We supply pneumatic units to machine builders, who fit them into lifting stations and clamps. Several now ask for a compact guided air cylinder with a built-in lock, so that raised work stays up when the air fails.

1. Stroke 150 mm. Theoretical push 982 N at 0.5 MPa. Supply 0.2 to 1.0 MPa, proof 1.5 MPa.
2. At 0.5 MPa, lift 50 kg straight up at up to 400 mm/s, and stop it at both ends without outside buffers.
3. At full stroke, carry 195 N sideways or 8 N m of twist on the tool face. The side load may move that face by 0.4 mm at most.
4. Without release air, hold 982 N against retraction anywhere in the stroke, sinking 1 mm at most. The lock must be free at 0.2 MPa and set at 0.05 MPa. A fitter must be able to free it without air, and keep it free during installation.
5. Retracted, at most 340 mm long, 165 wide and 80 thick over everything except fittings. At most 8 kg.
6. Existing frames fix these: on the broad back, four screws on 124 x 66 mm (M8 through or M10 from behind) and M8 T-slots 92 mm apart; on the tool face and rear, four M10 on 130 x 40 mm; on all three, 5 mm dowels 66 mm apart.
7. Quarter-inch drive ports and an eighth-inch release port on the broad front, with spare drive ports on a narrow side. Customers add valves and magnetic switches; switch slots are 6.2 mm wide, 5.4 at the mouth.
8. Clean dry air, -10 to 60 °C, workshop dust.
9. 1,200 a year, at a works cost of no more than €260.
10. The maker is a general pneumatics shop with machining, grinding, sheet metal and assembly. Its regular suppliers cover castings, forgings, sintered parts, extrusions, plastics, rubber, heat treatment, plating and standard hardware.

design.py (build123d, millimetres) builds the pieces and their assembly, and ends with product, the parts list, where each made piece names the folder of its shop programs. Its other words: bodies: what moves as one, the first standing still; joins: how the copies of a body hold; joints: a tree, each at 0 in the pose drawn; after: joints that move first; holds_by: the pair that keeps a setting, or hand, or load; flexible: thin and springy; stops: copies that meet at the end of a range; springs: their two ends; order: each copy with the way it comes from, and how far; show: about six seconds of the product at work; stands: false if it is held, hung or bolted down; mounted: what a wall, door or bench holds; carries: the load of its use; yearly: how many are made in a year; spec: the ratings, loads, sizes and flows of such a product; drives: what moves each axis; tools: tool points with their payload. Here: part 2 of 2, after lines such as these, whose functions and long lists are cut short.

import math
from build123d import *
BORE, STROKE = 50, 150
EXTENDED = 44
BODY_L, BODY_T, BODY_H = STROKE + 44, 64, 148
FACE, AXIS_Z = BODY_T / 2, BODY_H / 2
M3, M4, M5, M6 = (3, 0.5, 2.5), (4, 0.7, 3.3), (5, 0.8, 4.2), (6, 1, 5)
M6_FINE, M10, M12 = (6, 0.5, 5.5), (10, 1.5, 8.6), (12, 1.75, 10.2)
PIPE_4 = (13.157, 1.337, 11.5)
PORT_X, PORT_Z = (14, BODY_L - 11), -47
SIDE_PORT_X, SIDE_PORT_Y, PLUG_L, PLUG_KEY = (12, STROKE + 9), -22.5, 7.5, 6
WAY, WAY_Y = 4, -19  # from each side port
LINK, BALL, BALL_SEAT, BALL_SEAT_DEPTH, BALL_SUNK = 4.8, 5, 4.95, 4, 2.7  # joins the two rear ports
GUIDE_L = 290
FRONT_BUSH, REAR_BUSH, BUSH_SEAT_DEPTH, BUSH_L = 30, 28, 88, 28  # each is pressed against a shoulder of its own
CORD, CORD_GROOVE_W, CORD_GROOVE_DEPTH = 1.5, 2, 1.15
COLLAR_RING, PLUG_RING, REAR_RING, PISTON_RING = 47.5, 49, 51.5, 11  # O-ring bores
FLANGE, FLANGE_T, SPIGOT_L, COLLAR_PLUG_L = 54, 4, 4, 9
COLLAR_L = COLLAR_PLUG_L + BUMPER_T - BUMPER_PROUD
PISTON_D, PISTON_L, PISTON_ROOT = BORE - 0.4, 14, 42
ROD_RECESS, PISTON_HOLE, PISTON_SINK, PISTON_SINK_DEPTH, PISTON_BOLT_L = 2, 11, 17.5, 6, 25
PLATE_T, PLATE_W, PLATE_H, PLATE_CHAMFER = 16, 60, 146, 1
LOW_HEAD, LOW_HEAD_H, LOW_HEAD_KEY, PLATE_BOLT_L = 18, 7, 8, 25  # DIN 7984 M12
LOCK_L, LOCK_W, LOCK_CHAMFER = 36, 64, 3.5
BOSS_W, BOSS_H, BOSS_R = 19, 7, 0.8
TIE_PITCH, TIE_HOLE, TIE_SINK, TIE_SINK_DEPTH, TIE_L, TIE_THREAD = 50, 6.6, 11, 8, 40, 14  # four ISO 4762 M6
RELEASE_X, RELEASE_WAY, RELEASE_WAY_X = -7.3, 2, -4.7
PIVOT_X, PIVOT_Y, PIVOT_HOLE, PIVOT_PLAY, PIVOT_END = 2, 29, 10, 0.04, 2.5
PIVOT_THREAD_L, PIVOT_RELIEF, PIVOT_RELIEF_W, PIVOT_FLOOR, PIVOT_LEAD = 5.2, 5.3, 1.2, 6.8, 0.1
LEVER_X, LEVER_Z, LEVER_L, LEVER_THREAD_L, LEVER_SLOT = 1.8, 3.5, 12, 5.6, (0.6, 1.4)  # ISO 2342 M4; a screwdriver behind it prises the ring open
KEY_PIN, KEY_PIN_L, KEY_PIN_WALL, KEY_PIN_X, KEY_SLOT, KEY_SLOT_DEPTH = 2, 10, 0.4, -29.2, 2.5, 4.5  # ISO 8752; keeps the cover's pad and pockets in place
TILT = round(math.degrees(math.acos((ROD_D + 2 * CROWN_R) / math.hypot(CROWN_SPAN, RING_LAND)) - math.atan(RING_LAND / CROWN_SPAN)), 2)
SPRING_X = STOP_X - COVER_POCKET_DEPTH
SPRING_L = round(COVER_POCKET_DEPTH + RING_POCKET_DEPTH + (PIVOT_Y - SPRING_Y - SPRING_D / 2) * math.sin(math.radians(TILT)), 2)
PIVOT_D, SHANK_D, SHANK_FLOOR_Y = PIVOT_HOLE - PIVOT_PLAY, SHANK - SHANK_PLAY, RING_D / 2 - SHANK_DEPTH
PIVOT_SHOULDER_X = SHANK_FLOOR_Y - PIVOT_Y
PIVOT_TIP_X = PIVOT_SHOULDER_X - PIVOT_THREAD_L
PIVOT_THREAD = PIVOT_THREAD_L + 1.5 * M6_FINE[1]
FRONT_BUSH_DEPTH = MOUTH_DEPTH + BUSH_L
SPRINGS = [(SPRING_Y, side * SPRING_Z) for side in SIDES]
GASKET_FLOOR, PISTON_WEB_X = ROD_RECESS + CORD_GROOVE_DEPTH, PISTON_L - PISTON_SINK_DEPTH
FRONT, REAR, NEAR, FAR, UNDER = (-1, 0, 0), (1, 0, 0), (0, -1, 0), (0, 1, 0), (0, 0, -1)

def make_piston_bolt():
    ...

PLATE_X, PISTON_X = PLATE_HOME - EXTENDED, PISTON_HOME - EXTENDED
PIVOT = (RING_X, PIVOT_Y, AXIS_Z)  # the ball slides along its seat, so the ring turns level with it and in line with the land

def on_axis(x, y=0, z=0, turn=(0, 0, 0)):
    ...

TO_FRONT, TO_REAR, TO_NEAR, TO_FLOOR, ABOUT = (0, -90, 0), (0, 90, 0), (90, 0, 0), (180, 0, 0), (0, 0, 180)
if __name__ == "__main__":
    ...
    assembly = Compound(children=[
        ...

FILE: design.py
        on_axis(PISTON_X + PISTON_WEB_X, turn=TO_REAR) * make_piston_bolt(),  # Piston bolt-1
    ])


def thread(size, start, end, male=False):
    return {"male": male, "d": size[0], "pitch": size[1], "from": list(start), "to": list(end)}


def copies(name, count):
    return [f"{name}-{n + 1}" for n in range(count)]


def put(what, way, travel):
    return {"put": [what] if isinstance(what, str) else what, "from": list(way), "travel": travel}


WORKING, HIGHEST = 0.5, 1.0  # MPa
PISTON_AREA = math.pi / 4 * BORE**2
OUT, HOME = STROKE - EXTENDED, -EXTENDED
PIN_WAY = (-math.sin(math.radians(TILT)), math.cos(math.radians(TILT)), 0)
LEVER_WAY = [-v for v in PIN_WAY]
PAST_ROD = 10 - PLATE_X
TOOL_POINT = [PLATE_X - PLATE_T, 0, AXIS_Z]

# Supply: air only, 0.2 to 1.0 MPa. The rear port extends, the front port retracts, the lock's port releases;
# venting that port sets the lock. The lock is the slide's brake: its springs give 62 N each when set and 73 N when open,
# so air on the release seal's 1510 mm2 opens it fully at 0.15 MPa, and below 0.12 MPa it grips. It is rated to hold 982 N
# on a greased rod. The ring meets the chromed rod at 1.2 degrees and can swing to 3.5, which takes up tolerance, stretch and wear.
# Without air, 110 N on the lever opens it: 10 N on the handle of a screwdriver.
# The unit is sold without valves, switches or cables.
product = {
    "name": "Compact guide cylinder with lock, bore 50, stroke 150",
    "yearly": 1200,
    "pieces": {
        "Body": {"folder": "body", "material": "aluminium 6063-T6", "finish": "anodised aluminium"},
        "Lock housing": {"folder": "lock_housing", "material": "aluminium 6061-T6", "finish": "anodised aluminium"},
        "Plate": {"folder": "plate", "material": "mild steel S235", "finish": "nickel"},
        "Guide rod": {"folder": "guide_rod", "material": "steel C45", "finish": "chrome"},
        "Piston rod": {"folder": "piston_rod", "material": "hardened shaft steel", "finish": "chrome"},
        "Piston": {"folder": "piston", "material": "aluminium 6061-T6", "finish": "anodised aluminium"},
        "Collar": {"folder": "collar", "material": "aluminium 6061-T6", "finish": "anodised aluminium"},
        "Rear cover": {"folder": "rear_cover", "material": "aluminium 6061-T6", "finish": "anodised aluminium"},
        "Front cover": {"folder": "front_cover", "material": "aluminium 6061-T6", "finish": "anodised aluminium"},
        "Front guide bush": {"folder": "front_guide_bush", "material": "phosphor bronze", "finish": "bronze"},
        "Rear guide bush": {"folder": "rear_guide_bush", "material": "phosphor bronze", "finish": "bronze"},
        "Rod bush": {"folder": "rod_bush", "material": "phosphor bronze", "finish": "bronze"},
        "Lock ring": {"folder": "lock_ring", "material": "alloy steel 42CrMo4", "finish": "blackened steel",
                      "threads": [thread(M6_FINE, (PIVOT_X, SHANK_FLOOR_Y, 0), (PIVOT_X, SHANK_FLOOR_Y - PIVOT_THREAD, 0))]},
        "Pivot pin": {"folder": "pivot_pin", "material": "alloy steel 42CrMo4", "finish": "blackened steel",
                      "threads": [thread(M6_FINE, (PIVOT_TIP_X, 0, 0), (PIVOT_SHOULDER_X - PIVOT_RELIEF_W, 0, 0), True)]},
        "Pivot seat": {"folder": "pivot_seat", "material": "alloy steel 42CrMo4", "finish": "blackened steel"},
        "Brake spring": {"folder": "brake_spring", "material": "spring steel", "finish": "blackened steel"},
        "Release seal": {"folder": "release_seal", "material": "rubber NBR", "finish": "black rubber"},
        "Rod seal": {"folder": "rod_seal", "material": "rubber NBR", "finish": "black rubber"},
        "Rod scraper": {"folder": "rod_scraper", "material": "rubber NBR", "finish": "black rubber"},
        "Piston seal": {"folder": "piston_seal", "material": "rubber NBR", "finish": "black rubber"},
        "Bumper": {"folder": "bumper", "material": "TPU", "finish": "#d8b060 plastic"},
        "Felt": {"folder": "felt", "material": "felt", "finish": "white felt"},
        "Felt holder": {"folder": "felt_holder", "material": "acetal (POM)", "finish": "black plastic"},
        "Dust cover": {"folder": "dust_cover", "material": "stainless steel 304", "finish": "stainless steel"},
        "Housing bolt": {"bought": f"ISO4762 M6x{TIE_L}"},
        "Piston bolt": {"bought": f"ISO4762 M10x{PISTON_BOLT_L}"},
        "Cover screw": {"bought": "ISO4762 M3x5", "finish": "nickel"},
        "Plate bolt": {"bought": f"DIN 7984 low-head socket screw M12x{PLATE_BOLT_L}", "material": "steel", "finish": "nickel", "grams": 32,
                       "threads": [thread(M12, (0, 0, 0), (0, 0, -PLATE_BOLT_L), True)]},
        "Port plug": {"bought": "hexagon socket pipe plug R1/4 with sealant", "material": "steel", "finish": "nickel", "grams": 7,
                      "threads": [thread(PIPE_4, (0, 0, 0), (0, 0, -PLUG_L), True)]},
        "Release lever": {"bought": f"slotted headless screw with shank ISO 2342 M4x{LEVER_L}, class 45H", "material": "steel", "finish": "blackened steel", "grams": 1,
                          "threads": [thread(M4, (0, 0, 0), (0, 0, LEVER_THREAD_L), True)]},
        "Key pin": {"bought": f"slotted spring pin ISO 8752 {KEY_PIN}x{KEY_PIN_L}", "material": "spring steel", "finish": "blackened steel", "grams": 0.15},
        "Sealing ball": {"bought": f"BALL {BALL}"},
        "Collar gasket": {"bought": f"ORING {COLLAR_RING}x{CORD}", "material": "rubber NBR"},
        "Plug gasket": {"bought": f"ORING {PLUG_RING}x{CORD}", "material": "rubber NBR"},
        "Rear gasket": {"bought": f"ORING {REAR_RING}x{CORD}", "material": "rubber NBR"},
        "Piston gasket": {"bought": f"ORING {PISTON_RING}x{CORD}", "material": "rubber NBR"},
        "Cover retaining ring": {"bought": "internal circlip DIN 472 52x2", "material": "spring steel", "finish": "blackened steel", "grams": 8, "flexible": True},
        "Guide retaining ring": {"bought": "inverted internal circlip JV 34x1.5", "material": "spring steel", "finish": "blackened steel", "grams": 3, "flexible": True},
        "Magnet": {"bought": "split ring magnet 49x42x4, ferrite bonded in nitrile", "material": "rubber NBR", "finish": "dark grey plastic", "grams": 7},
    },
    "bodies": {
        "frame": ["Body-1"],
        "slide": ["Plate-1", *copies("Guide rod", 2), "Piston rod-1", *copies("Plate bolt", 3), "Piston-1", "Piston gasket-1", "Piston seal-1", "Magnet-1", "Piston bolt-1"],
        "lock ring": ["Lock ring-1", "Release seal-1", "Pivot pin-1", "Release lever-1"],
    },
    "joins": [
        *[[bush, "Body-1", "press"] for bush in copies("Front guide bush", 2) + copies("Rear guide bush", 2)],
        ["Sealing ball-1", "Body-1", "press"],
        ["Key pin-1", "Lock housing-1", "press"],
        ["Pivot seat-1", "Lock housing-1", "press"],
        *[[felt, holder, "press"] for felt, holder in zip(copies("Felt", 2), copies("Felt holder", 2))],
        ["Rod bush-1", "Collar-1", "press"],
        ["Bumper-1", "Rear cover-1", "snap"],
        ["Bumper-2", "Collar-1", "snap"],
        ["Release seal-1", "Lock ring-1", "press"],
        # Medium-strength adhesive locks the threads that the end stops and the lock shake
        *[[bolt, rod, "glue"] for bolt, rod in zip(copies("Plate bolt", 3), [*copies("Guide rod", 2), "Piston rod-1"])],
        ["Piston bolt-1", "Piston rod-1", "glue"],
        ["Pivot pin-1", "Lock ring-1", "glue"],  # tightened to 6 N m; the adhesive also beds the shank
        ["Release lever-1", "Lock ring-1", "glue"],
    ],
    "joints": [
        # The set lock stops retraction only, and lets the slide be pushed out against its drag; "after" frees both ways
        {"name": "slide", "type": "slide", "on": "frame", "moves": "slide", "at": [0, 0, AXIS_Z], "axis": list(FRONT), "range": [HOME, OUT], "after": {"release": TILT}},
        # The ring floats on its pin and the rod; springs set it, air opens it, and on the chromed rod it tilts 1.2 degrees
        {"name": "release", "type": "hinge", "on": "frame", "moves": "lock ring", "at": list(PIVOT), "axis": [0, 0, -1], "range": [0, TILT], "holds_by": "load"},
    ],
    "stops": [
        {"joint": "slide", "at": HOME, "between": ["Piston-1", "Bumper-1"]},
        {"joint": "slide", "at": OUT, "between": ["Piston-1", "Bumper-2"]},
        {"joint": "release", "at": 0, "between": ["Lock ring-1", "Piston rod-1"]},
        {"joint": "release", "at": TILT, "between": ["Lock ring-1", "Front cover-1"]},
    ],
    "springs": [
        {"copy": copy, "from": ["frame", [SPRING_X, y, AXIS_Z + z]], "to": ["lock ring", [SPRING_X + SPRING_L, y, AXIS_Z + z]]}
        for copy, (y, z) in zip(copies("Brake spring", 2), SPRINGS)
    ],
    "drives": [
        {"joint": "slide", "by": ["Body-1", "Piston-1"], "rated": round(WORKING * PISTON_AREA), "peak": round(HIGHEST * PISTON_AREA), "speed": 400, "brake": True},
    ],
    "tools": [{"on": "Plate-1", "at": TOOL_POINT, "payload_kg": 50}],
    "order": [
        {"put": ["Body-1"]},
        put("Sealing ball-1", REAR, 10),
        put(copies("Port plug", 2), UNDER, 12),
        put(copies("Rear guide bush", 2), FRONT, BUSH_SEAT_DEPTH + 5),
        put(copies("Front guide bush", 2), FRONT, FRONT_BUSH_DEPTH + 5),
        {"group": "lower wiper", "steps": [{"put": ["Felt holder-1"]}, put("Felt-1", REAR, 6)]},
        put("@lower wiper", FRONT, 12),
        {"group": "upper wiper", "steps": [{"put": ["Felt holder-2"]}, put("Felt-2", REAR, 6)]},
        put("@upper wiper", FRONT, 12),
        put(copies("Guide retaining ring", 2), FRONT, 8),
        put("Rear gasket-1", REAR, 12),
        {"group": "rear cover", "steps": [{"put": ["Rear cover-1"]}, put("Bumper-1", FRONT, 8)]},
        put("@rear cover", REAR, 20),
        put("Cover retaining ring-1", REAR, 10),
        {"group": "piston", "steps": [
            {"put": ["Piston-1"]}, put("Piston seal-1", REAR, 12), put("Magnet-1", FRONT, 12), put("Piston gasket-1", FRONT, 8),
            put("Piston rod-1", FRONT, 8), put("Piston bolt-1", REAR, 40),
        ]},
        put("@piston", FRONT, PISTON_X + 25),
        {"group": "collar", "steps": [
            {"put": ["Collar-1"]}, put("Rod seal-1", REAR, 20), put("Rod bush-1", REAR, 15),
            put("Collar gasket-1", FRONT, 15), put("Plug gasket-1", REAR, 15), put("Bumper-2", REAR, 8),
        ]},
        put("@collar", FRONT, PAST_ROD + COLLAR_L),
        {"group": "lock ring", "steps": [{"put": ["Lock ring-1"]}, put("Release seal-1", REAR, 8)]},
        {"group": "lock", "steps": [
            {"put": ["Lock housing-1"]}, put("Pivot seat-1", FAR, 10), put("@lock ring", REAR, LOCK_L),
            put("Pivot pin-1", PIN_WAY, 20), put("Release lever-1", LEVER_WAY, 25),
        ]},
        put("@lock", FRONT, PAST_ROD),
        put(copies("Housing bolt", 4), FRONT, TIE_L + 15),
        put(copies("Brake spring", 2), FRONT, 25),
        {"group": "front cover", "steps": [{"put": ["Front cover-1"]}, put("Rod scraper-1", FRONT, 10)]},
        put("@front cover", FRONT, PAST_ROD),
        put("Cover retaining ring-2", FRONT, PAST_ROD),
        put("Key pin-1", FAR, KEY_PIN_L + 3),
        # The guide rods lie in their bushes before the plate goes on. With release air on and the slide pushed home,
        # their bolts are tightened against a key in the free ends, and the piston rod's bolt last
        put(copies("Guide rod", 2), FRONT, GUIDE_L),
        put("Plate-1", FRONT, 10),
        put(copies("Plate bolt", 2), FRONT, PLATE_BOLT_L + 15),
        put("Plate bolt-3", FRONT, PLATE_BOLT_L + 15),
        put("Dust cover-1", NEAR, 12),
        put(copies("Cover screw", 2), NEAR, 12),
    ],
    "show": [
        {"move": {"release": TILT}, "seconds": 0.4},
        {"move": {"slide": HOME}, "seconds": 0.7},
        {"move": {"slide": OUT}, "seconds": 1.4},
        {"move": {"release": 0}, "seconds": 0.7},
        {"move": {"release": TILT}, "seconds": 0.4},
        {"move": {"slide": HOME}, "seconds": 1.4},
        {"move": {"slide": 0}, "seconds": 0.7},
        {"move": {"release": 0}, "seconds": 0.4},
    ],
    "carries": [{"on": ["Plate-1"], "newtons": 195}],
    "stands": False,
    "mounted": ["Body-1"],
    "spec": {
        "size": [BODY_L + PLATE_T - PLATE_X, BODY_T + BOSS_H, BODY_H],
        "grams": 7300,
        # The ports are Rp, which has the thread of G and takes taper R fittings
        "mates": [["Body-1", "G1/4"], ["Lock housing-1", "G1/8"], ["Body-1", "M10"], ["Plate-1", "M10"]],
        "work": [{"drive": "slide", "by": "fluid", "out": "slide", "travel": STROKE, "newtons": 500, "rated": round(WORKING * PISTON_AREA)}],
        "loads": [
            {"on": "Plate-1", "newtons": 195, "way": [0, 0, -1], "at": TOOL_POINT},
            {"on": "Plate-1", "newtons": round(WORKING * PISTON_AREA), "way": list(REAR), "at": TOOL_POINT},
            {"in": "Body-1", "bar": 10 * HIGHEST},
            {"in": "Lock housing-1", "bar": 10 * HIGHEST},
        ],
        "flows": [
            {"of": "air", "bar": 10 * HIGHEST, "in": [PORT_X[0], 2 - FACE, AXIS_Z + PORT_Z], "out": [PISTON_X - 20, -18, AXIS_Z], "bore": WAY - 0.5},
            {"of": "air", "bar": 10 * HIGHEST, "in": [PORT_X[1], 2 - FACE, AXIS_Z + PORT_Z], "out": [PISTON_X + PISTON_L + 20, 0, AXIS_Z], "bore": WAY - 0.5},
            {"of": "air", "bar": 10 * HIGHEST, "in": [RELEASE_X, 2 - LOCK_W / 2 - BOSS_H, AXIS_Z], "out": [-SPIGOT_L - 3, 18, AXIS_Z], "bore": RELEASE_WAY - 0.5},
        ],
    },
}
